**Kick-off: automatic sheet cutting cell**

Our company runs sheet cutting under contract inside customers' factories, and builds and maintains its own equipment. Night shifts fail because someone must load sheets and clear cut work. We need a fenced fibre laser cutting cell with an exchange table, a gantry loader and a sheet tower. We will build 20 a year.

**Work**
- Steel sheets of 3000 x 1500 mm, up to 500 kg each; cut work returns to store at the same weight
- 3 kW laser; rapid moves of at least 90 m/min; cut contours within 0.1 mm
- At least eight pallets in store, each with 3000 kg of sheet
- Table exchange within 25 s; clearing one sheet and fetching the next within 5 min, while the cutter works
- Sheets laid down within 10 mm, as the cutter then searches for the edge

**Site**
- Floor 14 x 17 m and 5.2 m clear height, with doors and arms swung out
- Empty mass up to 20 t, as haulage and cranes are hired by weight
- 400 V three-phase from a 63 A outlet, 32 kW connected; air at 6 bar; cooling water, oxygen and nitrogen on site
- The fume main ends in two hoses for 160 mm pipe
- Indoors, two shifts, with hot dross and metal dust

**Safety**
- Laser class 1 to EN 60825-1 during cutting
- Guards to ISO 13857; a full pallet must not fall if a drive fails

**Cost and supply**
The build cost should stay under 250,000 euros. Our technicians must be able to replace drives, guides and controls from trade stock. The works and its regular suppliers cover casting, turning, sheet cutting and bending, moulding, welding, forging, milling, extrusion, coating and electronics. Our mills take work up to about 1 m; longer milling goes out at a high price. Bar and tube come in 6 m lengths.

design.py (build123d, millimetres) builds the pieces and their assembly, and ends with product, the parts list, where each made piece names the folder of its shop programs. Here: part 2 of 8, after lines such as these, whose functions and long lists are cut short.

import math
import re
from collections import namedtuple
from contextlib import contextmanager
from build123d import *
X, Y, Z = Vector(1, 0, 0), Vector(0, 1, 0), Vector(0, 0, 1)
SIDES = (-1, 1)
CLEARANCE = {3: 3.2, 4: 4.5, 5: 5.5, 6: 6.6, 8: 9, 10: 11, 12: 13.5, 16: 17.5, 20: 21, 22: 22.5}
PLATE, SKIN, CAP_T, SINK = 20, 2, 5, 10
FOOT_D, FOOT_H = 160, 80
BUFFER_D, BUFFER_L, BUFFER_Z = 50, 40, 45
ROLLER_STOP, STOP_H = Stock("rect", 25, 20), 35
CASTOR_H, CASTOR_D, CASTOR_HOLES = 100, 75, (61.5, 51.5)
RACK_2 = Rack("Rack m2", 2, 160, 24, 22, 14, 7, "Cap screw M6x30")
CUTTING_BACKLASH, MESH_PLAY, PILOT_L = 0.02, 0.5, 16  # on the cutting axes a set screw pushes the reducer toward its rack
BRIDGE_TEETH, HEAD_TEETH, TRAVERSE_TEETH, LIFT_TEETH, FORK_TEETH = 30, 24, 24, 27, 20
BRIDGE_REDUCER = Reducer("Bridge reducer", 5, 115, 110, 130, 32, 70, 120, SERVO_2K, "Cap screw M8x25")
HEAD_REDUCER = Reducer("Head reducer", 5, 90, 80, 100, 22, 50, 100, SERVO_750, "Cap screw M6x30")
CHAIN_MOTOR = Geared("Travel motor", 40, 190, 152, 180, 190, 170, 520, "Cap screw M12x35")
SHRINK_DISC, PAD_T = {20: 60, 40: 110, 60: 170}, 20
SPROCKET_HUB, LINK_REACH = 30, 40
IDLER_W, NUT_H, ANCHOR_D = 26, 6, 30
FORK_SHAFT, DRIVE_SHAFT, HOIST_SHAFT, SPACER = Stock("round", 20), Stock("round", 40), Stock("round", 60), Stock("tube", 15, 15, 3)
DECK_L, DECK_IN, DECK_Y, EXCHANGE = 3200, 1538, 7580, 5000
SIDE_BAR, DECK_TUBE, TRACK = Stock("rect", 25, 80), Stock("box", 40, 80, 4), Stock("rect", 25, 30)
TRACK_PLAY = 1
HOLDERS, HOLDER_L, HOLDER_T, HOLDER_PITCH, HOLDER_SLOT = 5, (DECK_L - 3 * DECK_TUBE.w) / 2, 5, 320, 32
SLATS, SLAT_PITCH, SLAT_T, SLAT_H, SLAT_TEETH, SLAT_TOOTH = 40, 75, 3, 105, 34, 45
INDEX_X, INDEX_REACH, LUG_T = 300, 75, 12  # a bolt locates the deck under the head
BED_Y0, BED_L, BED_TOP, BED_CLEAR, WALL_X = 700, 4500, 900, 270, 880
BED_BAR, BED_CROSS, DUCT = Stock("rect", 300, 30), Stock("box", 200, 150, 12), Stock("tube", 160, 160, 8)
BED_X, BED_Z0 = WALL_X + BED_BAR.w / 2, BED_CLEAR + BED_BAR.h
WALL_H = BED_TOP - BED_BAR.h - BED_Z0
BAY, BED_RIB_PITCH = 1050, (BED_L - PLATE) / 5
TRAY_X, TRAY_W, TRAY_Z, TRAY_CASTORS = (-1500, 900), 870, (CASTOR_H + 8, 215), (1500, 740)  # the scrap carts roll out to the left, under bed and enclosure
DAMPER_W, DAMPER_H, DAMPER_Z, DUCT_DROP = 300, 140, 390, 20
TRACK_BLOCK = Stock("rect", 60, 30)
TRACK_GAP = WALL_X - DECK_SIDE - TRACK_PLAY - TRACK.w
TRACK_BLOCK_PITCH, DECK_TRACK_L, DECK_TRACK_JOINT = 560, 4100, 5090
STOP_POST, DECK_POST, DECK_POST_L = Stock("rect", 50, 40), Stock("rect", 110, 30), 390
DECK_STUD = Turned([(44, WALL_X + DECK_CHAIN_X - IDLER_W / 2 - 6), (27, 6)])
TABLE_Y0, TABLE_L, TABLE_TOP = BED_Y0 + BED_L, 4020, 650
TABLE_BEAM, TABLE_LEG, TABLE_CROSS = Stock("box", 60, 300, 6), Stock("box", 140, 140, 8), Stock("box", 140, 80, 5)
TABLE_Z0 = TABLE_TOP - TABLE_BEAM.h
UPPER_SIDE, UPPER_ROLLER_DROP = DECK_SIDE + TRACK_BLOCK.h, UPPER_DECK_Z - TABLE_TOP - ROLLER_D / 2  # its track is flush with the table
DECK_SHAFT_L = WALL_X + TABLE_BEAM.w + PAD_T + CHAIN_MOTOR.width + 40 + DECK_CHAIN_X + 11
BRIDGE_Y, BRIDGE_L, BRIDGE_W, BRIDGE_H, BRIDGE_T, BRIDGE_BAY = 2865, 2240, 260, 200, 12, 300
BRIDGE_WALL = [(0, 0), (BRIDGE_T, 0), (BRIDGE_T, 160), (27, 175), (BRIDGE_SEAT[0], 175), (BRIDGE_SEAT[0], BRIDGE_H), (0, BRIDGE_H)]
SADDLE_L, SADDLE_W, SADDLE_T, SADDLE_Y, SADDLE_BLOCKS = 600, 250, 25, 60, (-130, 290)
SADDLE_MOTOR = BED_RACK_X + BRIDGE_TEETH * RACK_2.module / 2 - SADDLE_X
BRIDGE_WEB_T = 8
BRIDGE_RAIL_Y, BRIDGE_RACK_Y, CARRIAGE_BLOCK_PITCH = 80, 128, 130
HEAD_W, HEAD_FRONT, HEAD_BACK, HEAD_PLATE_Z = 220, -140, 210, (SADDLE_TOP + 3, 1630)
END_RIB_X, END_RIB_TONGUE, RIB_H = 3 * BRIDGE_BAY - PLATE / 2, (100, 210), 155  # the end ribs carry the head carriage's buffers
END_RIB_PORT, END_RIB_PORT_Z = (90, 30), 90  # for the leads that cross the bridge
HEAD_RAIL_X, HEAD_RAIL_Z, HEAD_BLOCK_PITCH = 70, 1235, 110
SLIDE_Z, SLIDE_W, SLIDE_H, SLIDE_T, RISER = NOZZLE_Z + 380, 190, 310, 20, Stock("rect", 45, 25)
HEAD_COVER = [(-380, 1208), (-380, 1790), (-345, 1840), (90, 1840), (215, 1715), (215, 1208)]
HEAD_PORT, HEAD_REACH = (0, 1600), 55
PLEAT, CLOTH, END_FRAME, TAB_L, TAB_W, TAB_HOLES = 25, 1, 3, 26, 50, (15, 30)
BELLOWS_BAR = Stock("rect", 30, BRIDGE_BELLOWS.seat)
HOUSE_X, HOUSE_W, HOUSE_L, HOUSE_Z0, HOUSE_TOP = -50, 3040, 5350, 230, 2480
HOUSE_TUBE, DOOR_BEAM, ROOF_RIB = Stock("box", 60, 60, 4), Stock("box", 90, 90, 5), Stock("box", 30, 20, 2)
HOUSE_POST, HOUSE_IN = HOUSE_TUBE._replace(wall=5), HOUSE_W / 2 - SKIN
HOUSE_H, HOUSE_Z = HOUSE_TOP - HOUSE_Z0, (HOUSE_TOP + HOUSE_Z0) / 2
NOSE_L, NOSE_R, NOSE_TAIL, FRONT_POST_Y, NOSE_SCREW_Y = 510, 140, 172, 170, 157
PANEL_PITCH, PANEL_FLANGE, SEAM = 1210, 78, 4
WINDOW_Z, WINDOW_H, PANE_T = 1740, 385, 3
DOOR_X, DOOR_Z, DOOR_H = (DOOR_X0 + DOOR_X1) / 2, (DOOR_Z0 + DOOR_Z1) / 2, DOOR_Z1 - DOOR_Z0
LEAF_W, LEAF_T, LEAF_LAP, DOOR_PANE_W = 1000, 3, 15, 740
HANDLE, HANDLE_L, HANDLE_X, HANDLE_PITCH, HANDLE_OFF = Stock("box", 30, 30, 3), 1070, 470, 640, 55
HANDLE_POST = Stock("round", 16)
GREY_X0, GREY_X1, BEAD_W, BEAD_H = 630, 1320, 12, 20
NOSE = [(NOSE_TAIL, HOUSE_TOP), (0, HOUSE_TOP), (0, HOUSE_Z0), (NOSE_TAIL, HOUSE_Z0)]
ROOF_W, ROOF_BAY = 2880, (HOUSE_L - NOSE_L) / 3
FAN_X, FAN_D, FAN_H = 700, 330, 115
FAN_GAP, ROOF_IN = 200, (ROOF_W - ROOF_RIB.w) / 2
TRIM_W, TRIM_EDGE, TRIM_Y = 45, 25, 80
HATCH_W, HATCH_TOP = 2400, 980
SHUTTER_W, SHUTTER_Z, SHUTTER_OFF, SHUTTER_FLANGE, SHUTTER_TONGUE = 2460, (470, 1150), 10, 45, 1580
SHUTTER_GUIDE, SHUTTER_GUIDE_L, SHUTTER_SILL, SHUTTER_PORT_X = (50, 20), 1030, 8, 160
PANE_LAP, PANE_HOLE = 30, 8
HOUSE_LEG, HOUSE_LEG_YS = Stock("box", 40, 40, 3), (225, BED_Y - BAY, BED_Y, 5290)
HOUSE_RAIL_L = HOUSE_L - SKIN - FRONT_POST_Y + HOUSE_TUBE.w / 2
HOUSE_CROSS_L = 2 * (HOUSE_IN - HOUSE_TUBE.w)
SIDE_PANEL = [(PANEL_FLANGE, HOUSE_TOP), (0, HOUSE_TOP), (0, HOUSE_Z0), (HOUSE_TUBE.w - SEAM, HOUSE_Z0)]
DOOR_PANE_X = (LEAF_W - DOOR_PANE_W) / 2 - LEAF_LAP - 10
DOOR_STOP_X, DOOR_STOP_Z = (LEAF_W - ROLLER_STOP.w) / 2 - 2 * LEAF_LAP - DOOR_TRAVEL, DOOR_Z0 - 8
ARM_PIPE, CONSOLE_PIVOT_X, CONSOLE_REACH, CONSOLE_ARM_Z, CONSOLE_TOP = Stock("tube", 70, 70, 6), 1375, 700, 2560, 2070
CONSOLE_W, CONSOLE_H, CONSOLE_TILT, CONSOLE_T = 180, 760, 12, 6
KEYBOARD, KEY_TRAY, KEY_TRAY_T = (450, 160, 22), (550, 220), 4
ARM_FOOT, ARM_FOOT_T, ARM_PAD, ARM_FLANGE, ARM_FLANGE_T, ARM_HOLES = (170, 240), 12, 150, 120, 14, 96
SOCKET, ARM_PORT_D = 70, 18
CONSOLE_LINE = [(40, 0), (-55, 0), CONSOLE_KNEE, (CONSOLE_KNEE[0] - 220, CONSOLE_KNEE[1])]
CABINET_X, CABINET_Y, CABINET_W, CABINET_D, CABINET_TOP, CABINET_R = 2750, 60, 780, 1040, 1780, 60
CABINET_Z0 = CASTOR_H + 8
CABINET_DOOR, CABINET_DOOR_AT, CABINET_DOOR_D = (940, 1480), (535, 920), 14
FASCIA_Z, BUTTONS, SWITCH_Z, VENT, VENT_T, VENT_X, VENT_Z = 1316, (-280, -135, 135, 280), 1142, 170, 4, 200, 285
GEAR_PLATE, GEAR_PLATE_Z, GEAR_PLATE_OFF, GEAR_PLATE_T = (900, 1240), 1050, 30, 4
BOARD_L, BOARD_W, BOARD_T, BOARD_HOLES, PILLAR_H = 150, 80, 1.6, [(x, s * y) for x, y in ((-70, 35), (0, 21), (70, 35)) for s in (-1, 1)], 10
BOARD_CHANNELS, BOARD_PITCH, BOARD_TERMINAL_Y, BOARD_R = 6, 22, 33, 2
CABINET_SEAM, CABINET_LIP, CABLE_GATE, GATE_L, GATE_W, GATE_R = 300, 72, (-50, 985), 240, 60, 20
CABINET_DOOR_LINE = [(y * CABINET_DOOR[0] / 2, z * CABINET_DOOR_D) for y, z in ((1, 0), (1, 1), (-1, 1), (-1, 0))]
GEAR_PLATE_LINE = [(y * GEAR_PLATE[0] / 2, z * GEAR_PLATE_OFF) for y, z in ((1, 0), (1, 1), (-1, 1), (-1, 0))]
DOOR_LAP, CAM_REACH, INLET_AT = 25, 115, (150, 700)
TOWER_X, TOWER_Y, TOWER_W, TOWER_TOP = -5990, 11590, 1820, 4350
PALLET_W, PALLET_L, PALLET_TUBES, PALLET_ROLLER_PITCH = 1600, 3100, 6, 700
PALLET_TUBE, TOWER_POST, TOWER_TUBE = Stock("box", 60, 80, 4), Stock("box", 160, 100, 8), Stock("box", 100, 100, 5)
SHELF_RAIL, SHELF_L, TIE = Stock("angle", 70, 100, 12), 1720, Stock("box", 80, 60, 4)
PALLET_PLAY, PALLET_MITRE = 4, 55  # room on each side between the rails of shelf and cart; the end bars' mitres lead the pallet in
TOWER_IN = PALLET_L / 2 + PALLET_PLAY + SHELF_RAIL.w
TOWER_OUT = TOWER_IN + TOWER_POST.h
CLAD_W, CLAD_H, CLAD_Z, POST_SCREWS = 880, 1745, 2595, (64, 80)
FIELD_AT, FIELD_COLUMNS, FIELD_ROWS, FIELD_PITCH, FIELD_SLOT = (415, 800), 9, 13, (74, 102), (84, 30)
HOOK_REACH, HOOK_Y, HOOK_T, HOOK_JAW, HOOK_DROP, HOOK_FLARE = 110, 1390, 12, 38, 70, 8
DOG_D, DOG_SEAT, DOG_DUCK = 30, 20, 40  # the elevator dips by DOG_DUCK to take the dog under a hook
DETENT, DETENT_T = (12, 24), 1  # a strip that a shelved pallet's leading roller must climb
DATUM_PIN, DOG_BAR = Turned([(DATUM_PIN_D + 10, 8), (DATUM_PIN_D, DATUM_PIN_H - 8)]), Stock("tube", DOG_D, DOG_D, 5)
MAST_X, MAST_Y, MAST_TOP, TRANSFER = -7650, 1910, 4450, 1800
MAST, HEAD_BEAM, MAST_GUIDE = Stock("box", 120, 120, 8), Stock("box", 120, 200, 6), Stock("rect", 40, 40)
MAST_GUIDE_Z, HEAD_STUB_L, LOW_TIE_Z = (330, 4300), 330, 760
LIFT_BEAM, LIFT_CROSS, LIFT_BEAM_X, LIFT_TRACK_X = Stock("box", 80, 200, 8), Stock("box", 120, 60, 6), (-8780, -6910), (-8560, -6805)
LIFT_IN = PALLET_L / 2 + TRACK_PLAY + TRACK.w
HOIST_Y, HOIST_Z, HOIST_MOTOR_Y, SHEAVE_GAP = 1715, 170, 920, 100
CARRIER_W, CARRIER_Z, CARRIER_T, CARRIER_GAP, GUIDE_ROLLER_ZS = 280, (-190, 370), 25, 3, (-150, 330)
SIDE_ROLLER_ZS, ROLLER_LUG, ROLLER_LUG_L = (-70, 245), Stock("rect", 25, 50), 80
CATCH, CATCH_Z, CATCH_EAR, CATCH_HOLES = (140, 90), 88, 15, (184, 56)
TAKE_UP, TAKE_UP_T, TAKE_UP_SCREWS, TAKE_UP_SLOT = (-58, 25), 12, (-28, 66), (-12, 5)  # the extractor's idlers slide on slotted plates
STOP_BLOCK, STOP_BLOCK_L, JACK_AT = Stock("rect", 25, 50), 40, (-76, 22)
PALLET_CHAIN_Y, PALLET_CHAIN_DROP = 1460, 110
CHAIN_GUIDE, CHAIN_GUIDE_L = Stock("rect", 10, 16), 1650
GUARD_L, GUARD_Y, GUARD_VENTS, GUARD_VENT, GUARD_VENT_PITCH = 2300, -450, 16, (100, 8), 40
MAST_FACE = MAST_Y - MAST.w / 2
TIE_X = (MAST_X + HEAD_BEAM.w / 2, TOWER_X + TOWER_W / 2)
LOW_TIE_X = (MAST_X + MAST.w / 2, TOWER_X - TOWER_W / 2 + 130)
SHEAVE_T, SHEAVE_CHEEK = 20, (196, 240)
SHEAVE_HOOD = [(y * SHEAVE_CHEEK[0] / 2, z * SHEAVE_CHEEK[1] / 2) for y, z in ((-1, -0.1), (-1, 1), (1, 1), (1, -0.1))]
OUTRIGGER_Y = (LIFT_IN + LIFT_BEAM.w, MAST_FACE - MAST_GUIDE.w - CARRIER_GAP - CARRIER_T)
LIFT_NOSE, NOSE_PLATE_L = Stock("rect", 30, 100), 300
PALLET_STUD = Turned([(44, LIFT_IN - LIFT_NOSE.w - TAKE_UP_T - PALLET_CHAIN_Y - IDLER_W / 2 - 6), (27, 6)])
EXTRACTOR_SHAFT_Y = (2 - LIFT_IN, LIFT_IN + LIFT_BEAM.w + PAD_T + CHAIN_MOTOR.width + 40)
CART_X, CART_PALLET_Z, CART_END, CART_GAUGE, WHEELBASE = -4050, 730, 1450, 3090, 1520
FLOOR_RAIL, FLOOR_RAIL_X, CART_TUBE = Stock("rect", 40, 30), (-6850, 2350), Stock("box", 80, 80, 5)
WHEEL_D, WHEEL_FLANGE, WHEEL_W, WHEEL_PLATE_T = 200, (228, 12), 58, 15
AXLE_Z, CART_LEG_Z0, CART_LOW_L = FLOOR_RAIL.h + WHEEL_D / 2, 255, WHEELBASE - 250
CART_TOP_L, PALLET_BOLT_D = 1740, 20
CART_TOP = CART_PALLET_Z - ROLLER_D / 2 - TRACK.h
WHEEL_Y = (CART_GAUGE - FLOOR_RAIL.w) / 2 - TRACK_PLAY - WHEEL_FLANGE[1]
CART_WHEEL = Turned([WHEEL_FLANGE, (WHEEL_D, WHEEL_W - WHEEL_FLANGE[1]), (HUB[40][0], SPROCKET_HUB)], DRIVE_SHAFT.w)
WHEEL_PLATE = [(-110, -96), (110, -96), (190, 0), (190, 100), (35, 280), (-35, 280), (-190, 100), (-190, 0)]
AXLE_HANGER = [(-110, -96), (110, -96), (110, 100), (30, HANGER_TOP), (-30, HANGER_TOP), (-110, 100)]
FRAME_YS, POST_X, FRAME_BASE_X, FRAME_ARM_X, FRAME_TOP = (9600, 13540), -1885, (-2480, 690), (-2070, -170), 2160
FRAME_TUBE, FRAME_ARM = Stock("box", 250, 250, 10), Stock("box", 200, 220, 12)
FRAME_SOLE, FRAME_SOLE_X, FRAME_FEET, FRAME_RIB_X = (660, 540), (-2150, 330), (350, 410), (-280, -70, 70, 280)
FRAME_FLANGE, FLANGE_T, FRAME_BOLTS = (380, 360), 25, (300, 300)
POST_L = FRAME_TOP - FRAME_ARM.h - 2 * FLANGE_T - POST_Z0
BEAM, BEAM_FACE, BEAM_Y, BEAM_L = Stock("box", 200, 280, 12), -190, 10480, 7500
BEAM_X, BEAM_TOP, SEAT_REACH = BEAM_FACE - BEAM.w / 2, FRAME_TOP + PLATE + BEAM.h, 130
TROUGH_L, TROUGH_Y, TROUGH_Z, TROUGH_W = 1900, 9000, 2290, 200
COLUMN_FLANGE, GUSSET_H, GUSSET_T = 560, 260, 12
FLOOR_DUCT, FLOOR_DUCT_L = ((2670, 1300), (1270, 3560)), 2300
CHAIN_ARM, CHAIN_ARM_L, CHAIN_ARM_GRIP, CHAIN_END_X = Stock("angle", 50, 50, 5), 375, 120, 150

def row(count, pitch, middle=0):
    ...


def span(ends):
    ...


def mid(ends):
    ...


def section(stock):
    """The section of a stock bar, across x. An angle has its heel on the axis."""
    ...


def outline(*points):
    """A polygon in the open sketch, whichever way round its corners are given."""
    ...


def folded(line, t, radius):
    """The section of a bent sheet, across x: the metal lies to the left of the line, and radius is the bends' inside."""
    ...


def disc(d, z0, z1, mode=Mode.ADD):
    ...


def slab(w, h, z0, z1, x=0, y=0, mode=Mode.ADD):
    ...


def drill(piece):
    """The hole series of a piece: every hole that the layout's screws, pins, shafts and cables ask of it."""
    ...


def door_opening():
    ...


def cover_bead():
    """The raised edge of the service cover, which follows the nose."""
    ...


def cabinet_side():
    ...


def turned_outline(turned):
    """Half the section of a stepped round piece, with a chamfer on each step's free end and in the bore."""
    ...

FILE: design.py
# ======== Bed, table and decks


def make_bed_sole():
    with BuildPart() as part:
        extrude(section(BED_BAR), amount=BED_L / 2, both=True)
    return part.part


def make_bed_top():
    # Bright flat bar, as the bed is too long to mill
    with BuildPart() as part:
        extrude(section(BED_BAR), amount=BED_L / 2, both=True)
        drill("Bed top")
    return part.part


def make_bed_inner_wall():
    # The hollow wall is the fume duct
    with BuildPart() as part:
        with BuildSketch():
            Rectangle(BED_L / 2, WALL_H)
            with Locations(*[(y, DAMPER_Z - BED_Z0 - WALL_H / 2) for y in row(2, BAY)]):
                RectangleRounded(DAMPER_W - 30, DAMPER_H - 30, 20, mode=Mode.SUBTRACT)
        extrude(amount=PLATE)
        drill("Bed inner wall")
    return part.part


def make_bed_outer_wall():
    with BuildPart() as part:
        with BuildSketch():
            Rectangle(BED_L / 2, WALL_H)
        extrude(amount=PLATE)
        drill("Bed outer wall")
    return part.part


def make_bed_rib():
    with BuildPart() as part:
        with BuildSketch():
            Rectangle(BED_BAR.w - 2 * PLATE, WALL_H)
            with Locations((0, -DUCT_DROP)):
                Circle(DUCT.w / 2 - DUCT.wall, mode=Mode.SUBTRACT)
        extrude(amount=PLATE)
    return part.part


def make_bed_end_plate():
    with BuildPart() as part:
        with BuildSketch():
            Rectangle(2 * BED_X + BED_BAR.w, WALL_H)
        extrude(amount=PLATE)
        drill("Bed end plate")
    return part.part


def make_bed_cross_member():
    with BuildPart() as part:
        extrude(section(BED_CROSS), amount=(2 * WALL_X) / 2, both=True)
    return part.part


def make_fume_spigot():
    with BuildPart() as part:
        extrude(section(DUCT), amount=250 / 2, both=True)
    return part.part


def make_scrap_tray():
    with BuildPart() as part:
        extrude(folded([(y * TRAY_W / 2, TRAY_Z[k]) for y, k in ((-1, 1), (-1, 0), (1, 0), (1, 1))], LEAF_T, 3), amount=span(TRAY_X) / 2, both=True)
        drill("Scrap tray")
    return part.part


def make_scrap_tray_end():
    with BuildPart() as part:
        with BuildSketch():
            RectangleRounded(TRAY_W, span(TRAY_Z), 4)
            with Locations((0, 22)):
                SlotOverall(130, 28, mode=Mode.SUBTRACT)  # hand hold
        extrude(amount=LEAF_T)
    return part.part


def make_track_block():
    with BuildPart() as part:
        extrude(section(TRACK_BLOCK), amount=TRACK_GAP / 2, both=True)
    return part.part


def make_deck_track():
    with BuildPart() as part:
        extrude(section(TRACK), amount=DECK_TRACK_L / 2, both=True)
    return part.part


def make_deck_stop_post():
    with BuildPart() as part:
        extrude(section(DECK_POST), amount=DECK_POST_L / 2, both=True)
        drill("Deck stop post")
    return part.part


def make_buffer_post():
    with BuildPart() as part:
        extrude(section(STOP_POST), amount=(BUFFER_Z + BUFFER_D / 2) / 2, both=True)
        drill("Buffer post")
    return part.part


def make_table_beam():
    with BuildPart() as part:
        extrude(section(TABLE_BEAM), amount=TABLE_L / 2, both=True)
        drill("Table beam")
    return part.part


def make_table_end_beam():
    with BuildPart() as part:
        extrude(section(TABLE_BEAM), amount=(2 * (WALL_X + TABLE_BEAM.w - CAP_T)) / 2, both=True)
        drill("Table end beam")
    return part.part


def make_table_end_plate():
    with BuildPart() as part:
        with BuildSketch():
            RectangleRounded(TABLE_BEAM.w, TABLE_BEAM.h, 2 * TABLE_BEAM.wall)
        extrude(amount=PLATE)
        drill("Table end plate")
    return part.part


def make_flange_pad():
    with BuildPart() as part:
        with BuildSketch():
            RectangleRounded(CHAIN_MOTOR.flange, CHAIN_MOTOR.flange, 8)
            Circle(DRIVE_SHAFT.w / 2 + 5, mode=Mode.SUBTRACT)
        extrude(amount=PAD_T)
        drill("Flange pad")
    return part.part


def make_table_cap():
    with BuildPart() as part:
        with BuildSketch():
            RectangleRounded(TABLE_BEAM.w, TABLE_BEAM.h, 2 * TABLE_BEAM.wall)
        extrude(amount=CAP_T)
    return part.part


def make_table_cross_tube():
    with BuildPart() as part:
        extrude(section(TABLE_CROSS), amount=(2 * (WALL_X + TABLE_BEAM.w) - 20) / 2, both=True)
    return part.part


def make_table_leg():
    with BuildPart() as part:
        extrude(section(TABLE_LEG), amount=(TABLE_Z0 - TABLE_CROSS.h - FOOT_H - PLATE) / 2, both=True)
        drill("Table leg")
    return part.part


def make_table_leg_plate():
    with BuildPart() as part:
        with BuildSketch():
            RectangleRounded(TABLE_LEG.w + 10, TABLE_LEG.h + 10, 15)
        extrude(amount=PLATE)
        drill("Table leg plate")
    return part.part


def make_table_trim():
    with BuildPart() as part:
        with BuildSketch():
            Rectangle(TABLE_L / 2, TRIM_W)
        extrude(amount=PANE_T)
    return part.part


def make_deck_side():
    with BuildPart() as part:
        extrude(section(SIDE_BAR), amount=DECK_L / 2, both=True)
        drill("Deck side")
    return part.part


def make_deck_cross_tube():
    with BuildPart() as part:
        extrude(section(DECK_TUBE), amount=DECK_IN / 2, both=True)
    return part.part


def make_deck_leg():
    with BuildPart() as part:
        extrude(section(SIDE_BAR), amount=(UPPER_ROLLER_DROP + SIDE_BAR.h) / 2, both=True)
        drill("Deck leg")
    return part.part


def make_index_lug():
    with BuildPart() as part:
        with BuildSketch():
            outline((-60, INDEX_REACH), (-25, -PALLET_BOLT_D), (25, -PALLET_BOLT_D), (60, INDEX_REACH))
            Circle(PALLET_BOLT_D / 2 + 0.15, mode=Mode.SUBTRACT)
        extrude(amount=LUG_T)
    return part.part


def make_slat_holder():
    with BuildPart() as part:
        with BuildSketch():
            with Locations((DECK_TUBE.w / 2, -DECK_TUBE.h / 2)):
                Rectangle(HOLDER_L, DECK_TUBE.h / 2 + HOLDER_SLOT, align=Align.MIN)
            with Locations(*[(y, 0) for y in row(SLATS, SLAT_PITCH) if y > 0]):
                Rectangle(SLAT_T + 0.6, DECK_TUBE.h, align=(Align.CENTER, Align.MIN), mode=Mode.SUBTRACT)
        extrude(amount=HOLDER_T)
    return part.part


def make_slat():
    with BuildPart() as part:
        with BuildSketch():
            half = SLAT_TEETH * SLAT_TOOTH / 2
            tooth = [(-SLAT_TOOTH / 2, SLAT_H - 25), (-1.5, SLAT_H), (1.5, SLAT_H)]
            outline((half, SLAT_H - 25), (half, 0), (-half, 0), *[(x + u, v) for x in row(SLAT_TEETH, SLAT_TOOTH) for u, v in tooth])
        extrude(amount=SLAT_T)
    return part.part


def make_deck_idler_stud():
    with BuildPart() as part:
        with BuildSketch(Plane.XZ):
            outline(*turned_outline(DECK_STUD))
        revolve(axis=Axis.Z)
        drill("Deck idler stud")
    return part.part


def make_deck_drive_shaft():
    with BuildPart() as part:
        extrude(section(DRIVE_SHAFT), amount=DECK_SHAFT_L / 2, both=True)
        drill("Deck drive shaft")
    return part.part


# ======== Cutting bridge and head


def make_saddle_left():
    with BuildPart() as part:
        with BuildSketch():
            RectangleRounded(SADDLE_L, SADDLE_W, 10)
            with Locations((SADDLE_BLOCKS[1] - SADDLE_Y, SADDLE_MOTOR)):
                Circle(BRIDGE_REDUCER.pilot / 2 + MESH_PLAY, mode=Mode.SUBTRACT)
        extrude(amount=SADDLE_T)
        drill("Saddle left")
    return part.part


def make_saddle_right():
    with BuildPart() as part:
        with BuildSketch():
            RectangleRounded(SADDLE_L, SADDLE_W, 10)
            with Locations((SADDLE_BLOCKS[1] - SADDLE_Y, -SADDLE_MOTOR)):
                Circle(BRIDGE_REDUCER.pilot / 2 + MESH_PLAY, mode=Mode.SUBTRACT)
        extrude(amount=SADDLE_T)
        drill("Saddle right")
    return part.part


def make_bridge_web():
    # The ribbed bridge is welded from plate and extrusions, not cast
    with BuildPart() as part:
        with BuildSketch():
            Rectangle(BRIDGE_L, BRIDGE_W)
            with GridLocations(BRIDGE_BAY, 1, 6, 1):
                Circle(75, mode=Mode.SUBTRACT)
        extrude(amount=BRIDGE_WEB_T)
        drill("Bridge web")
    return part.part


def make_bridge_wall():
    with BuildPart() as part:
        with BuildSketch(Plane.YZ):
            outline(*BRIDGE_WALL)
        extrude(amount=BRIDGE_L / 2, both=True)
        drill("Bridge wall")
    return part.part


def make_bridge_rib():
    with BuildPart() as part:
        with BuildSketch():
            half = BRIDGE_W / 2 - BRIDGE_T
            outline((-half, 0), (half, 0), (half, RIB_H), (half - 30, RIB_H), (half - 70, 70), (70 - half, 70), (30 - half, RIB_H), (-half, RIB_H))
        extrude(amount=BRIDGE_WEB_T)
    return part.part


def make_bridge_end_rib():
    with BuildPart() as part:
        with BuildSketch() as sketch:
            Rectangle(BRIDGE_W - 2 * BRIDGE_T, RIB_H, align=(Align.CENTER, Align.MIN))
            Rectangle(*END_RIB_TONGUE, align=(Align.CENTER, Align.MIN))
            fillet(sketch.vertices().group_by(Axis.Y)[-2].sort_by(Axis.X)[1:-1], 12)
            with Locations((0, END_RIB_PORT_Z)):
                SlotOverall(*END_RIB_PORT, mode=Mode.SUBTRACT)
        extrude(amount=PLATE)
        drill("Bridge end rib")
    return part.part


def make_bellows_bar():
    with BuildPart() as part:
        extrude(section(BELLOWS_BAR), amount=BRIDGE_W / 2, both=True)
        drill("Bellows bar")
    return part.part


def make_head_top_plate():
    with BuildPart() as part:
        with BuildSketch():
            with Locations((mid((HEAD_FRONT, HEAD_BACK)), 0)):
                RectangleRounded(HEAD_BACK - HEAD_FRONT, HEAD_W, 3)
            with Locations((BRIDGE_RACK_Y + HEAD_TEETH * RACK_2.module / 2, 0)):
                Circle(HEAD_REDUCER.pilot / 2 + MESH_PLAY, mode=Mode.SUBTRACT)
        extrude(amount=PLATE)
        drill("Head top plate")
    return part.part


def make_head_front_plate():
    with BuildPart() as part:
        with BuildSketch():
            RectangleRounded(span(HEAD_PLATE_Z), HEAD_W, 6)
        extrude(amount=PLATE)
        drill("Head front plate")
    return part.part


def make_slide_riser():
    with BuildPart() as part:
        extrude(section(RISER), amount=(HEAD_BLOCK_PITCH + 70) / 2, both=True)
        drill("Slide riser")
    return part.part


def make_head_slide():
    with BuildPart() as part:
        with BuildSketch():
            RectangleRounded(SLIDE_H, SLIDE_W, 6)
        extrude(amount=SLIDE_T)
        drill("Head slide")
    return part.part


def make_nut_bracket():
    with BuildPart() as part:
        with BuildSketch():
            with Locations((0, -1.5)):
                RectangleRounded(84, 51, 3)
            Circle(14.05, mode=Mode.SUBTRACT)
        extrude(amount=PLATE)
        drill("Nut bracket")
    return part.part


def make_head_cover():
    with BuildPart() as part:
        extrude(folded(HEAD_COVER[::-1], SKIN, 3), amount=HEAD_W / 2, both=True)
        drill("Head cover")
    return part.part


def make_head_cover_side():
    with BuildPart() as part:
        with BuildSketch():
            outline(*HEAD_COVER)
            with Locations((0, HEAD_COVER[0][1])):
                Rectangle(TAB_W + 4, 2 * (PLATE + END_FRAME + 1), mode=Mode.SUBTRACT)  # the bellows' tab passes here
            with Locations(HEAD_PORT):
                RectangleRounded(130, 70, 15, mode=Mode.SUBTRACT)
        extrude(amount=SKIN)
        drill("Head cover side")
    return part.part


def make_chain_arm():
    with BuildPart() as part:
        extrude(section(CHAIN_ARM), amount=CHAIN_ARM_L / 2, both=True)
        drill("Chain arm")
    return part.part


# ======== Enclosure and console


def make_house_rail():
    with BuildPart() as part:
        extrude(section(HOUSE_TUBE), amount=HOUSE_RAIL_L / 2, both=True)
        drill("House rail")
    return part.part


def make_house_post():
    with BuildPart() as part:
        extrude(section(HOUSE_POST), amount=(HOUSE_H - 2 * (SKIN + HOUSE_TUBE.h)) / 2, both=True)
        drill("House post")
    return part.part


def make_house_cross_tube():
    with BuildPart() as part:
        extrude(section(HOUSE_TUBE), amount=HOUSE_CROSS_L / 2, both=True)
        drill("House cross tube")
    return part.part


def make_house_front_tube():
    with BuildPart() as part:
        extrude(section(HOUSE_TUBE), amount=HOUSE_CROSS_L / 2, both=True)
        drill("House front tube")
    return part.part


def make_house_leg():
    with BuildPart() as part:
        extrude(section(HOUSE_LEG), amount=(HOUSE_Z0 + SKIN + HOUSE_TUBE.h - CASTOR_H - 8) / 2, both=True)
    return part.part


def make_castor_plate():
    with BuildPart() as part:
        with BuildSketch():
            RectangleRounded(90, 80, 8)
        extrude(amount=8)
        drill("Castor plate")
    return part.part


def make_door_beam():
    with BuildPart() as part:
        extrude(section(DOOR_BEAM), amount=(2 * HOUSE_IN) / 2, both=True)
        drill("Door beam")
    return part.part


def make_nose_cheek():
    with BuildPart() as part:
        with BuildSketch() as sketch:
            Rectangle(NOSE_L - SEAM / 2, HOUSE_H, align=(Align.MIN, Align.CENTER))
            fillet(sketch.vertices().group_by(Axis.X)[0], NOSE_R)
        extrude(amount=SKIN)
    return part.part


def make_nose_roof_left():
    with BuildPart() as part:
        with BuildSketch():
            Rectangle(HOUSE_IN, NOSE_L - NOSE_TAIL - 1)
        extrude(amount=SKIN)
    return part.part


def make_nose_roof_right():
    with BuildPart() as part:
        with BuildSketch():
            Rectangle(HOUSE_IN, NOSE_L - NOSE_TAIL - 1)
        extrude(amount=SKIN)
        drill("Nose roof right")
    return part.part


def make_arm_pad():
    with BuildPart() as part:
        with BuildSketch():
            Rectangle(ARM_PAD, ARM_PAD)
        extrude(amount=PLATE)
        drill("Arm pad")
    return part.part


def make_arm_foot():
    with BuildPart() as part:
        with BuildSketch():
            RectangleRounded(*ARM_FOOT, 15)
        extrude(amount=ARM_FOOT_T)
        drill("Arm foot")
    return part.part


def make_front_skin_left():
    with BuildPart() as part:
        ends = -HOUSE_IN, DOOR_X
        extrude(Pos(ends[0], 0) * folded(NOSE, SKIN, NOSE_R - SKIN), amount=span(ends), dir=X)
        extrude(door_opening(), amount=SKIN + 1, both=True, mode=Mode.SUBTRACT)
        drill("Front skin left")
    return part.part


def make_front_skin_middle():
    with BuildPart() as part:
        ends = DOOR_X, GREY_X0
        extrude(Pos(ends[0], 0) * folded(NOSE, SKIN, NOSE_R - SKIN), amount=span(ends), dir=X)
        extrude(door_opening(), amount=SKIN + 1, both=True, mode=Mode.SUBTRACT)
        drill("Front skin middle")
    return part.part


def make_service_cover():
    with BuildPart() as part:
        ends = GREY_X0 + SEAM, GREY_X1 - SEAM
        extrude(Pos(ends[0], 0) * folded(NOSE, SKIN, NOSE_R - SKIN), amount=span(ends), dir=X)
        drill("Service cover")
    return part.part


def make_front_skin_right():
    with BuildPart() as part:
        ends = GREY_X1, HOUSE_IN
        extrude(Pos(ends[0], 0) * folded(NOSE, SKIN, NOSE_R - SKIN), amount=span(ends), dir=X)
        drill("Front skin right")
    return part.part


def make_side_panel():
    with BuildPart() as part:
        extrude(folded(SIDE_PANEL, SKIN, 3), amount=(PANEL_PITCH - SEAM) / 2, both=True)
        drill("Side panel")
    return part.part


def make_window_panel():
    with BuildPart() as part:
        extrude(folded(SIDE_PANEL, SKIN, 3), amount=(PANEL_PITCH - SEAM) / 2, both=True)
        with BuildSketch(Plane.XZ), Locations((0, WINDOW_Z)):
            RectangleRounded(PANEL_PITCH - 80, WINDOW_H - 2 * PANE_LAP, 10)
        extrude(amount=SKIN + 1, both=True, mode=Mode.SUBTRACT)
        drill("Window panel")
    return part.part


def make_side_pane():
    with BuildPart() as part:
        with BuildSketch():
            Rectangle(PANEL_PITCH - SEAM, WINDOW_H)
        extrude(amount=PANE_T)
        drill("Side pane")
    return part.part


def make_trim_strip():
    with BuildPart() as part:
        with BuildSketch():
            Rectangle(PANEL_PITCH - SEAM, TRIM_W)
        extrude(amount=PANE_T)
    return part.part


def make_trim_bow():
    with BuildPart() as part:
        with BuildSketch():
            with Locations((NOSE_L, 0)):
                RectangleRounded(2 * (NOSE_L - TRIM_Y), HOUSE_H - 2 * TRIM_EDGE, NOSE_R)
                RectangleRounded(2 * (NOSE_L - TRIM_Y - TRIM_W), HOUSE_H - 2 * (TRIM_EDGE + TRIM_W), NOSE_R - TRIM_W, mode=Mode.SUBTRACT)
            Rectangle(2 * NOSE_L - SEAM, HOUSE_H, mode=Mode.INTERSECT)
        extrude(amount=PANE_T)
    return part.part


def make_cover_bead_left():
    with BuildPart() as part:
        with BuildSketch():
            add(cover_bead())
        extrude(amount=BEAD_W)
    return part.part


def make_cover_bead_right():
    with BuildPart() as part:
        with BuildSketch():
            add(cover_bead())
        extrude(amount=BEAD_W)
    return part.part


def make_rear_side_panel():
    with BuildPart() as part:
        with BuildSketch():
            outline((ROOF_W / 6, HATCH_TOP), (HATCH_W / 2, HATCH_TOP), (HATCH_W / 2, HOUSE_Z0 + SKIN), (HOUSE_IN, HOUSE_Z0 + SKIN),
                    (HOUSE_IN, HOUSE_TOP - SKIN), (ROOF_W / 6, HOUSE_TOP - SKIN))
        extrude(amount=SKIN)
        drill("Rear side panel")
    return part.part


def make_rear_middle_panel():
    with BuildPart() as part:
        with BuildSketch():
            Rectangle(ROOF_W / 3, HOUSE_TOP - SKIN - HATCH_TOP, align=(Align.CENTER, Align.MIN))
        extrude(amount=SKIN)
        drill("Rear middle panel")
    return part.part


def make_shutter():
    # It shuts the hatch down to the table's beams, and its tongue drops between the tracks
    with BuildPart() as part:
        extrude(folded([(0, SHUTTER_Z[0]), (0, SHUTTER_Z[1]), (SHUTTER_FLANGE, SHUTTER_Z[1])], SKIN, 3), amount=SHUTTER_W / 2, both=True)
        for x in row(2, SHUTTER_TONGUE + SHUTTER_W, -HOUSE_X):
            slab(SHUTTER_W, 3 * SKIN, 0, TABLE_TOP + SHUTTER_SILL, x=x, mode=Mode.SUBTRACT)
        for x in row(2, SHUTTER_W):  # the flange ends short of the guides
            slab(SHUTTER_GUIDE[0] + 10, 3 * SHUTTER_FLANGE, SHUTTER_Z[1] - 20, SHUTTER_Z[1] + 2 * SKIN, x=x, mode=Mode.SUBTRACT)
        drill("Shutter")
    return part.part


def make_shutter_guide():
    with BuildPart() as part:
        w, h = SHUTTER_GUIDE
        slab(SHUTTER_GUIDE_L, w, 0, h)
        slab(SHUTTER_GUIDE_L, w, SHUTTER_OFF - SKIN - 0.4, SHUTTER_OFF + 0.4, y=TRACK_PLAY - w / 2, mode=Mode.SUBTRACT)
        drill("Shutter guide")
    return part.part


def make_roof_sheet():
    with BuildPart() as part:
        with BuildSketch():
            Rectangle(ROOF_W / 3, ROOF_BAY)
        extrude(amount=SKIN)
    return part.part


def make_fan_sheet():
    with BuildPart() as part:
        with BuildSketch():
            Rectangle(ROOF_W / 3, ROOF_BAY)
            with Locations((FAN_X - ROOF_W / 3, 0)):
                Circle(FAN_D / 2 - 15, mode=Mode.SUBTRACT)
        extrude(amount=SKIN)
        drill("Fan sheet")
    return part.part


def make_roof_rib_inner():
    with BuildPart() as part:
        extrude(section(ROOF_RIB), amount=(2 * FAN_X - ROOF_RIB.w) / 2, both=True)
    return part.part


def make_roof_rib_outer():
    with BuildPart() as part:
        extrude(section(ROOF_RIB), amount=(ROOF_IN - ROOF_RIB.w / 2 - FAN_X) / 2, both=True)
    return part.part


def make_fan_rib_inner():
    with BuildPart() as part:
        extrude(section(ROOF_RIB), amount=(2 * (FAN_X - FAN_GAP)) / 2, both=True)
    return part.part


def make_fan_rib_outer():
    with BuildPart() as part:
        extrude(section(ROOF_RIB), amount=(ROOF_IN - FAN_X - FAN_GAP) / 2, both=True)
    return part.part


def make_roof_edge_rib():
    with BuildPart() as part:
        extrude(section(ROOF_RIB), amount=(ROOF_BAY - 20) / 2, both=True)
    return part.part


def make_roof_spine():
    with BuildPart() as part:
        extrude(section(ROOF_RIB), amount=(ROOF_BAY / 2 - FAN_GAP) / 2, both=True)
    return part.part


def make_fixed_leaf():
    with BuildPart() as part:
        with BuildSketch():
            with Locations((-30, 0)):
                Rectangle(LEAF_W + 60, DOOR_H + 38)
            with Locations((DOOR_PANE_X, WINDOW_Z - DOOR_Z)):
                Rectangle(DOOR_PANE_W - 40, WINDOW_H - 40, mode=Mode.SUBTRACT)
            with Locations((DOOR_STOP_X, DOOR_STOP_Z - DOOR_Z)):
                Rectangle(ROLLER_STOP.w + 12, ROLLER_STOP.h + 12, mode=Mode.SUBTRACT)  # round the door's stop and its weld
        extrude(amount=LEAF_T)
        drill("Fixed leaf")
    return part.part


def make_sliding_leaf():
    with BuildPart() as part:
        extrude(folded([(-LEAF_W / 2, 22), (-LEAF_W / 2, 0), (LEAF_W / 2, 0), (LEAF_W / 2, 22)], LEAF_T, 3), amount=(DOOR_H + 30) / 2, both=True)
        slab(DOOR_H + 146, LEAF_W - 40, 0, LEAF_T)
        slab(WINDOW_H - 40, DOOR_PANE_W - 40, 0, LEAF_T, x=WINDOW_Z - DOOR_Z, y=-DOOR_PANE_X, mode=Mode.SUBTRACT)
        drill("Sliding leaf")
    return part.part


def make_door_pane():
    with BuildPart() as part:
        with BuildSketch():
            Rectangle(DOOR_PANE_W - 40 + 2 * PANE_LAP, WINDOW_H - 40 + 2 * PANE_LAP)
        extrude(amount=PANE_T)
        drill("Door pane")
    return part.part


def make_door_handle():
    with BuildPart() as part:
        extrude(section(HANDLE), amount=HANDLE_L / 2, both=True)
    return part.part


def make_handle_post():
    with BuildPart() as part:
        extrude(section(HANDLE_POST), amount=HANDLE_OFF / 2, both=True)
        drill("Handle post")
    return part.part


def make_console_arm():
    with BuildPart() as part:
        extrude(section(ARM_PIPE), amount=(CONSOLE_REACH - 2 * SOCKET) / 2, both=True)
        drill("Console arm")
    return part.part


def make_console_drop():
    with BuildPart() as part:
        extrude(section(ARM_PIPE), amount=(CONSOLE_ARM_Z - SOCKET - CONSOLE_TOP) / 2, both=True)
        drill("Console drop")
    return part.part


def make_console_plate():
    with BuildPart() as part:
        extrude(folded(CONSOLE_LINE, CONSOLE_T, 8), amount=CONSOLE_W / 2, both=True)
        drill("Console plate")
    return part.part


def make_keyboard_tray():
    with BuildPart() as part:
        with BuildSketch():
            RectangleRounded(*KEY_TRAY, 15)
        extrude(amount=KEY_TRAY_T)
        drill("Keyboard tray")
    return part.part


# ======== Cabinet


def make_cabinet_floor():
    with BuildPart() as part:
        with BuildSketch():
            with Locations((0, CABINET_LIP / 2)):
                Rectangle(CABINET_W - 2 * SKIN, CABINET_D - CABINET_LIP)
            with Locations((CABLE_GATE[0], CABLE_GATE[1] - CABINET_D / 2)):
                RectangleRounded(GATE_L, GATE_W, GATE_R, mode=Mode.SUBTRACT)
        extrude(amount=CABINET_Z0 - CASTOR_H)
        drill("Cabinet floor")
    return part.part


def make_gate_grommet():
    with BuildPart() as part:
        with BuildSketch():
            RectangleRounded(GATE_L + 12, GATE_W + 12, GATE_R + 6)
        extrude(amount=2)
        with BuildSketch():
            RectangleRounded(GATE_L, GATE_W, GATE_R)
        extrude(amount=CASTOR_H - CABINET_Z0)
        with BuildSketch(Plane.XY.offset(CASTOR_H - CABINET_Z0)):  # the lip that snaps under the floor
            RectangleRounded(GATE_L + 2, GATE_W + 2, GATE_R + 1)
        extrude(amount=-3, taper=25)
        with BuildSketch():
            RectangleRounded(GATE_L - 5, GATE_W - 5, GATE_R - 2.5)
        extrude(amount=12, both=True, mode=Mode.SUBTRACT)
    return part.part


def make_cable_bush():
    with BuildPart() as part:
        disc(ARM_PORT_D, -HOUSE_TUBE.h - SKIN - ARM_FOOT_T, 0)
        Hole(7.5)
    return part.part


def make_cabinet_left_side():
    with BuildPart() as part:
        with BuildSketch():
            add(cabinet_side())
        extrude(amount=SKIN)
    return part.part


def make_cabinet_door_frame():
    with BuildPart() as part:
        with BuildSketch():
            add(cabinet_side())
            with Locations(CABINET_DOOR_AT):
                RectangleRounded(CABINET_DOOR[0] - 2 * DOOR_LAP, CABINET_DOOR[1] - 2 * DOOR_LAP, 10, mode=Mode.SUBTRACT)
        extrude(amount=SKIN)
    return part.part


def make_cabinet_front():
    with BuildPart() as part:
        extrude(folded([(CABINET_SEAM, CABINET_TOP), (0, CABINET_TOP), (0, CASTOR_H), (CABINET_LIP, CASTOR_H)], SKIN, CABINET_R - SKIN), amount=(CABINET_W - 2 * SKIN) / 2, both=True)
        with BuildSketch(Plane.XZ), Locations(*[(s * VENT_X, VENT_Z) for s in SIDES]):
            Rectangle(VENT - 44, VENT - 44)
        extrude(amount=SKIN + 1, both=True, mode=Mode.SUBTRACT)
        drill("Cabinet front")
    return part.part


def make_cabinet_back():
    with BuildPart() as part:
        extrude(folded([(CABINET_D, CABINET_Z0), (CABINET_D, CABINET_TOP), (CABINET_SEAM, CABINET_TOP)], SKIN, 3), amount=(CABINET_W - 2 * SKIN) / 2, both=True)
        with BuildSketch(Plane.XZ.offset(-CABINET_D)), Locations((0, CABINET_TOP - 250)), GridLocations(200, 24, 3, 8):
            SlotOverall(160, 8)  # air outlet
        extrude(amount=SKIN + 1, both=True, mode=Mode.SUBTRACT)
        drill("Cabinet back")
    return part.part


def make_cabinet_door():
    with BuildPart() as part:
        extrude(folded(CABINET_DOOR_LINE, SKIN, 2), amount=CABINET_DOOR[1] / 2, both=True)
        drill("Cabinet door")
    return part.part


def make_door_gasket():
    with BuildPart() as part:
        slab(CABINET_DOOR[0] - 12, CABINET_DOOR[1] - 4, 0, CABINET_DOOR_D + 0.5 - SKIN)
        slab(CABINET_DOOR[0] - 42, CABINET_DOOR[1] - 34, 0, CABINET_DOOR_D, mode=Mode.SUBTRACT)
    return part.part


def make_cabinet_fascia():
    with BuildPart() as part:
        with BuildSketch():
            Rectangle(670, 56)
            Circle(75)
        extrude(amount=PANE_T)
        drill("Cabinet fascia")
    return part.part

def make_cabinet_rain_strip():
    with BuildPart() as part:
        with BuildSketch():
            Rectangle(CABINET_DOOR[0], 30)
        extrude(amount=8)
    return part.part


def make_gear_plate():
    with BuildPart() as part:
        extrude(folded(GEAR_PLATE_LINE, GEAR_PLATE_T, 4), amount=GEAR_PLATE[1] / 2, both=True)
        drill("Gear plate")
    return part.part


def make_floor_duct():
    with BuildPart() as part:
        extrude(folded([(-150, 0), (-115, 0), (-115, 45), (115, 45), (115, 0), (150, 0)], LEAF_T, 3), amount=FLOOR_DUCT_L / 2, both=True)
        with BuildSketch(), GridLocations(1100, 275, 3, 2):
            Circle(4.5)  # floor anchors
        extrude(amount=LEAF_T, mode=Mode.SUBTRACT)
    return part.part


def make_io_board():
    with BuildPart() as part:
        with BuildSketch():
            RectangleRounded(BOARD_L, BOARD_W, BOARD_R)
        extrude(amount=BOARD_T)
        drill("IO board")
    return part.part


# ======== Tower, pallets, elevator and cart


def make_tower_foot():
    with BuildPart() as part:
        with BuildSketch():
            RectangleRounded(320, 160, 10)
            with GridLocations(250, 90, 2, 2):
                Circle(ANCHOR_D / 2, mode=Mode.SUBTRACT)
        extrude(amount=PLATE)
    return part.part


def make_tower_post_left():
    with BuildPart() as part:
        extrude(section(TOWER_POST), amount=(TOWER_TOP - PLATE - CAP_T) / 2, both=True)
        drill("Tower post left")
    return part.part


def make_tower_post_right():
    with BuildPart() as part:
        extrude(section(TOWER_POST), amount=(TOWER_TOP + TOWER_TUBE.h - PLATE - CAP_T) / 2, both=True)
        drill("Tower post right")
    return part.part


def make_tower_post_cap():
    with BuildPart() as part:
        with BuildSketch():
            RectangleRounded(TOWER_POST.w, TOWER_POST.h, 2 * TOWER_POST.wall)
        extrude(amount=CAP_T)
    return part.part


def make_tower_rung():
    with BuildPart() as part:
        extrude(section(TOWER_TUBE), amount=(TOWER_W - 2 * TOWER_POST.w) / 2, both=True)
        drill("Tower rung")
    return part.part


def make_tower_side_beam():
    with BuildPart() as part:
        extrude(section(TOWER_TUBE), amount=(2 * TOWER_IN) / 2, both=True)
    return part.part


def make_tower_roof_beam():
    with BuildPart() as part:
        extrude(section(TOWER_TUBE), amount=(2 * (TOWER_OUT - CAP_T)) / 2, both=True)
    return part.part


def make_tower_beam_cap():
    with BuildPart() as part:
        with BuildSketch():
            RectangleRounded(TOWER_TUBE.w, TOWER_TUBE.h, 2 * TOWER_TUBE.wall)
        extrude(amount=CAP_T)
    return part.part


def make_shelf_rail():
    with BuildPart() as part:
        extrude(section(SHELF_RAIL), amount=SHELF_L / 2, both=True)
    return part.part


def make_roller_stop():
    with BuildPart() as part:
        extrude(section(ROLLER_STOP), amount=STOP_H / 2, both=True)
    return part.part


def make_tower_tie():
    with BuildPart() as part:
        extrude(section(TIE), amount=span(TIE_X) / 2, both=True)
    return part.part


def make_cladding():
    with BuildPart() as part:
        with BuildSketch():
            Rectangle(CLAD_W, CLAD_H, align=Align.MIN)
            for k, y in enumerate(row(FIELD_ROWS, FIELD_PITCH[1], FIELD_AT[1])):
                with Locations(*[(x, y) for x in row(FIELD_COLUMNS, FIELD_PITCH[0], FIELD_AT[0])]):
                    SlotOverall(*FIELD_SLOT, rotation=55 if k % 2 else -55, mode=Mode.SUBTRACT)
        extrude(amount=SKIN)
        drill("Cladding")
    return part.part


def make_pallet_end():
    with BuildPart() as part:
        with BuildSketch():
            Trapezoid(PALLET_W, SIDE_BAR.w, 90 - PALLET_MITRE, rotation=180)
        extrude(amount=SIDE_BAR.h / 2, both=True)
        drill("Pallet end")
    return part.part


def make_pallet_tube():
    with BuildPart() as part:
        extrude(section(PALLET_TUBE), amount=(PALLET_L - 2 * SIDE_BAR.w) / 2, both=True)
    return part.part


def make_pallet_hook():
    with BuildPart() as part:
        with BuildSketch():
            tip, heel = -HOOK_REACH - HOOK_JAW, HOOK_JAW - HOOK_REACH
            outline((0, 30), (tip, 30), (tip, -HOOK_DROP), (heel, -HOOK_DROP), (heel + 30, -30), (0, -30))
            with Locations((-HOOK_REACH, -HOOK_DROP)):
                SlotOverall(62, DOG_D + 0.5, rotation=90, mode=Mode.SUBTRACT)
                RegularPolygon(DOG_D / 2 + HOOK_FLARE, 4, mode=Mode.SUBTRACT)  # lead-in for the dog
        extrude(amount=HOOK_T)
    return part.part


def make_detent_strip():
    with BuildPart() as part:
        with BuildSketch():
            Rectangle(*DETENT)
        extrude(amount=DETENT_T)
    return part.part


def make_datum_pin():
    with BuildPart() as part:
        with BuildSketch(Plane.XZ):
            outline(*turned_outline(DATUM_PIN))
        revolve(axis=Axis.Z)
    return part.part


def make_mast_foot():
    with BuildPart() as part:
        with BuildSketch():
            RectangleRounded(420, 420, 10)
            with GridLocations(340, 340, 2, 2):
                Circle(ANCHOR_D / 2, mode=Mode.SUBTRACT)
        extrude(amount=PLATE)
        drill("Mast foot")
    return part.part


def make_mast():
    with BuildPart() as part:
        extrude(section(MAST), amount=(MAST_TOP - PLATE) / 2, both=True)
        drill("Mast")
    return part.part


def make_mast_guide():
    with BuildPart() as part:
        extrude(section(MAST_GUIDE), amount=span(MAST_GUIDE_Z) / 2, both=True)
    return part.part


def make_hoist_bearing_plate():
    with BuildPart() as part:
        with BuildSketch():
            Rectangle(200, 2 * (HOIST_Z - PLATE))
        extrude(amount=PLATE)
        drill("Hoist bearing plate")
    return part.part


def make_hoist_motor_plate():
    with BuildPart() as part:
        with BuildSketch():
            Rectangle(320, 2 * (HOIST_Z - PLATE))
            Circle(40, mode=Mode.SUBTRACT)
        extrude(amount=PLATE)
        drill("Hoist motor plate")
    return part.part


def make_head_beam():
    with BuildPart() as part:
        extrude(section(HEAD_BEAM), amount=(2 * (HOIST_Y - SHEAVE_T) - SHEAVE_GAP) / 2, both=True)
    return part.part


def make_head_stub():
    with BuildPart() as part:
        extrude(section(HEAD_BEAM), amount=HEAD_STUB_L / 2, both=True)
    return part.part


def make_head_stub_cap():
    with BuildPart() as part:
        with BuildSketch():
            RectangleRounded(HEAD_BEAM.w, HEAD_BEAM.h, 2 * HEAD_BEAM.wall)
            Circle(18, mode=Mode.SUBTRACT)  # way for the sheave's bolt
        extrude(amount=CAP_T)
    return part.part


def make_sheave_outer_cheek():
    with BuildPart() as part:
        with BuildSketch():
            RectangleRounded(*SHEAVE_CHEEK, 10)
        extrude(amount=SHEAVE_T)
        drill("Sheave outer cheek")
    return part.part


def make_sheave_inner_cheek():
    with BuildPart() as part:
        with BuildSketch():
            RectangleRounded(*SHEAVE_CHEEK, 10)
        extrude(amount=SHEAVE_T)
        drill("Sheave inner cheek")
    return part.part


def make_sheave_hood():
    with BuildPart() as part:
        extrude(folded(SHEAVE_HOOD, 6, 8), amount=(SHEAVE_GAP + 2 * SHEAVE_T) / 2, both=True)
    return part.part


def make_low_tie():
    with BuildPart() as part:
        extrude(section(TIE), amount=span(LOW_TIE_X) / 2, both=True)
    return part.part


def make_low_tie_stub():
    with BuildPart() as part:
        extrude(section(TIE), amount=(MAST_Y - TIE.w / 2 - TOWER_OUT) / 2, both=True)
    return part.part


def make_hoist_shaft():
    with BuildPart() as part:
        extrude(section(HOIST_SHAFT), amount=(2 * (MAST_FACE - PLATE - 4)) / 2, both=True)
        drill("Hoist shaft")
    return part.part


def make_shaft_guard():
    with BuildPart() as part:
        extrude(folded([(-100, 0), (-60, 0), (-60, HOIST_Z + 36), (60, HOIST_Z + 36), (60, HOIST_Z - 40)], LEAF_T, 3), amount=GUARD_L / 2, both=True)
        with BuildSketch(), Locations((0, -84)), GridLocations(550, 1, 5, 1):
            Circle(5.5)  # floor anchors
        extrude(amount=LEAF_T, mode=Mode.SUBTRACT)
        with BuildSketch(Plane.XZ), Locations((((GUARD_VENTS + 3) * GUARD_VENT_PITCH - GUARD_L) / 2, 105)), GridLocations(GUARD_VENT_PITCH, 1, GUARD_VENTS, 1):
            SlotOverall(*GUARD_VENT, rotation=90)
        extrude(amount=100, mode=Mode.SUBTRACT)
    return part.part


def make_lift_beam_front():
    with BuildPart() as part:
        extrude(section(LIFT_BEAM), amount=span(LIFT_BEAM_X) / 2, both=True)
        drill("Lift beam front")
    return part.part


def make_lift_beam_rear():
    with BuildPart() as part:
        extrude(section(LIFT_BEAM), amount=span(LIFT_BEAM_X) / 2, both=True)
        drill("Lift beam rear")
    return part.part


def make_lift_cross_tube():
    with BuildPart() as part:
        extrude(section(LIFT_CROSS), amount=(2 * LIFT_IN) / 2, both=True)
    return part.part


def make_pallet_track():
    with BuildPart() as part:
        extrude(section(TRACK), amount=span(LIFT_TRACK_X) / 2, both=True)
    return part.part


def make_lift_nose():
    with BuildPart() as part:
        extrude(section(LIFT_NOSE), amount=NOSE_PLATE_L / 2, both=True)
        drill("Lift nose")
    return part.part


def make_idler_plate():
    with BuildPart() as part:
        with BuildSketch():
            with Locations((mid(TAKE_UP), 0)):
                RectangleRounded(span(TAKE_UP), 104, 5)
            with Locations(*[(TAKE_UP_SCREWS[0] + mid(TAKE_UP_SLOT), y) for y in row(2, TAKE_UP_SCREWS[1])]):
                SlotCenterToCenter(span(TAKE_UP_SLOT), CLEARANCE[12], mode=Mode.SUBTRACT)
        extrude(amount=TAKE_UP_T)
    return part.part


def make_stop_block():
    with BuildPart() as part:
        extrude(section(STOP_BLOCK), amount=STOP_BLOCK_L / 2, both=True)
        drill("Stop block")
    return part.part


def make_pallet_idler_stud():
    with BuildPart() as part:
        with BuildSketch(Plane.XZ):
            outline(*turned_outline(PALLET_STUD))
        revolve(axis=Axis.Z)
        drill("Pallet idler stud")
    return part.part


def make_outrigger():
    with BuildPart() as part:
        with BuildSketch():
            Rectangle(span(OUTRIGGER_Y), LIFT_BEAM.h - 40)
        extrude(amount=PLATE)
        drill("Outrigger")
    return part.part


def make_roller_carrier():
    with BuildPart() as part:
        with BuildSketch() as sketch:
            with Locations((0, mid(CARRIER_Z))):
                Rectangle(CARRIER_W, span(CARRIER_Z))
            chamfer(sketch.vertices(), 50)
            with Locations(*[(0, z) for z in SIDE_ROLLER_ZS]):
                Rectangle(CATCH[0], ROLLER_LUG_L, mode=Mode.SUBTRACT)
            with Locations((0, CATCH_Z)):
                Rectangle(CATCH[0] + 3, CATCH[1] + 3, mode=Mode.SUBTRACT)
        extrude(amount=CARRIER_T)
        drill("Roller carrier")
    return part.part


def make_roller_lug():
    with BuildPart() as part:
        extrude(section(ROLLER_LUG), amount=ROLLER_LUG_L / 2, both=True)
        drill("Roller lug")
    return part.part


def make_extractor_shaft():
    with BuildPart() as part:
        extrude(section(DRIVE_SHAFT), amount=span(EXTRACTOR_SHAFT_Y) / 2, both=True)
        drill("Extractor shaft")
    return part.part


def make_chain_guide():
    with BuildPart() as part:
        extrude(section(CHAIN_GUIDE), amount=CHAIN_GUIDE_L / 2, both=True)
    return part.part


def make_dog_bar():
    with BuildPart() as part:
        extrude(section(DOG_BAR), amount=(2 * (PALLET_CHAIN_Y - LINK_REACH + DOG_SEAT)) / 2, both=True)
    return part.part


def make_floor_rail():
    with BuildPart() as part:
        extrude(section(FLOOR_RAIL), amount=(span(FLOOR_RAIL_X) / 2) / 2, both=True)
        drill("Floor rail")
    return part.part


def make_cart_top_beam():
    with BuildPart() as part:
        extrude(section(CART_TUBE), amount=CART_TOP_L / 2, both=True)
        drill("Cart top beam")
    return part.part


def make_cart_leg():
    with BuildPart() as part:
        extrude(section(CART_TUBE), amount=(CART_TOP - CART_TUBE.h - CART_LEG_Z0) / 2, both=True)
    return part.part


def make_cart_cross_tube():
    with BuildPart() as part:
        extrude(section(CART_TUBE), amount=(CART_GAUGE - CART_TUBE.w) / 2, both=True)
        drill("Cart cross tube")
    return part.part


def make_cart_low_beam():
    with BuildPart() as part:
        extrude(section(CART_TUBE), amount=CART_LOW_L / 2, both=True)
    return part.part


def make_wheel_plate():
    with BuildPart() as part:
        with BuildSketch():
            outline(*WHEEL_PLATE)
            Circle(28, mode=Mode.SUBTRACT)
        extrude(amount=WHEEL_PLATE_T)
        drill("Wheel plate")
    return part.part


def make_axle_hanger():
    with BuildPart() as part:
        with BuildSketch():
            outline(*AXLE_HANGER)
            Circle(28, mode=Mode.SUBTRACT)
        extrude(amount=WHEEL_PLATE_T)
        drill("Axle hanger")
    return part.part


def make_cart_axle():
    with BuildPart() as part:
        extrude(section(DRIVE_SHAFT), amount=(2 * (WHEEL_Y + WHEEL_W + SPROCKET_HUB)) / 2, both=True)
        drill("Cart axle")
    return part.part


def make_cart_wheel():
    with BuildPart() as part:
        with BuildSketch(Plane.XZ):
            outline(*turned_outline(CART_WHEEL))
        revolve(axis=Axis.Z)
        drill("Cart wheel")
    return part.part


# ======== Loader gantry


def make_frame_sole():
    with BuildPart() as part:
        with BuildSketch():
            RectangleRounded(*FRAME_SOLE, 20)
        extrude(amount=PLATE)
        drill("Frame sole")
    return part.part


def make_frame_base():
    with BuildPart() as part:
        extrude(section(FRAME_TUBE), amount=span(FRAME_BASE_X) / 2, both=True)
        drill("Frame base")
    return part.part


def make_frame_base_cap():
    with BuildPart() as part:
        with BuildSketch():
            RectangleRounded(FRAME_TUBE.w, FRAME_TUBE.h, 2 * FRAME_TUBE.wall)
        extrude(amount=CAP_T)
    return part.part


def make_frame_rib():
    with BuildPart() as part:
        with BuildSketch():
            outline((0, 0), (120, 0), (120, 25), (25, 220), (0, 220))
        extrude(amount=GUSSET_T)
    return part.part


def make_frame_post():
    with BuildPart() as part:
        extrude(section(FRAME_TUBE), amount=POST_L / 2, both=True)
        drill("Frame post")
    return part.part


def make_post_stay():
    with BuildPart() as part:
        with BuildSketch():
            outline((0, 0), (400, 0), (400, 30), (50, POST_L), (0, POST_L))
        extrude(amount=GUSSET_T)
    return part.part


def make_post_flange():
    with BuildPart() as part:
        with BuildSketch():
            RectangleRounded(*FRAME_FLANGE, 10)
            Circle(60, mode=Mode.SUBTRACT)
        extrude(amount=FLANGE_T)
        drill("Post flange")
    return part.part


def make_foot_rib():
    with BuildPart() as part:
        with BuildSketch():
            outline((0, 0), (75, 0), (75, 15), (15, 150), (0, 150))
        extrude(amount=GUSSET_T)
    return part.part


def make_arm_flange():
    with BuildPart() as part:
        with BuildSketch():
            RectangleRounded(*FRAME_FLANGE, 10)
        extrude(amount=FLANGE_T)
        drill("Arm flange")
    return part.part


def make_frame_arm():
    with BuildPart() as part:
        extrude(section(FRAME_ARM), amount=span(FRAME_ARM_X) / 2, both=True)
        drill("Frame arm")
    return part.part


def make_frame_arm_cap():
    with BuildPart() as part:
        with BuildSketch():
            RectangleRounded(FRAME_ARM.w, FRAME_ARM.h, 2 * FRAME_ARM.wall)
        extrude(amount=CAP_T)
    return part.part


def make_beam_seat():
    with BuildPart() as part:
        with BuildSketch():
            Rectangle(BEAM.w + 20, FRAME_ARM.w + 2 * SEAT_REACH)
        extrude(amount=PLATE)
        drill("Beam seat")
    return part.part


def make_corner_gusset():
    with BuildPart() as part:
        with BuildSketch():
            outline((0, 0), (SEAT_REACH, 0), (SEAT_REACH, -20), (20, -170), (0, -170))
        extrude(amount=GUSSET_T)
    return part.part


def make_beam_front_half():
    # The beam is butt-welded from two lengths that the saw takes
    with BuildPart() as part:
        extrude(section(BEAM), amount=(BEAM_L / 2) / 2, both=True)
        drill("Beam front half")
    return part.part


def make_beam_rear_half():
    with BuildPart() as part:
        extrude(section(BEAM), amount=(BEAM_L / 2) / 2, both=True)
        drill("Beam rear half")
    return part.part


def make_beam_cap():
    with BuildPart() as part:
        with BuildSketch():
            RectangleRounded(BEAM.w, BEAM.h, 2 * BEAM.wall)
        extrude(amount=CAP_T)
    return part.part


def make_chain_trough():
    with BuildPart() as part:
        extrude(folded([(0, 60), (0, 0), (TROUGH_W, 0), (TROUGH_W, 40)], SKIN, 3), amount=TROUGH_L / 2, both=True)
        drill("Chain trough")
    return part.part
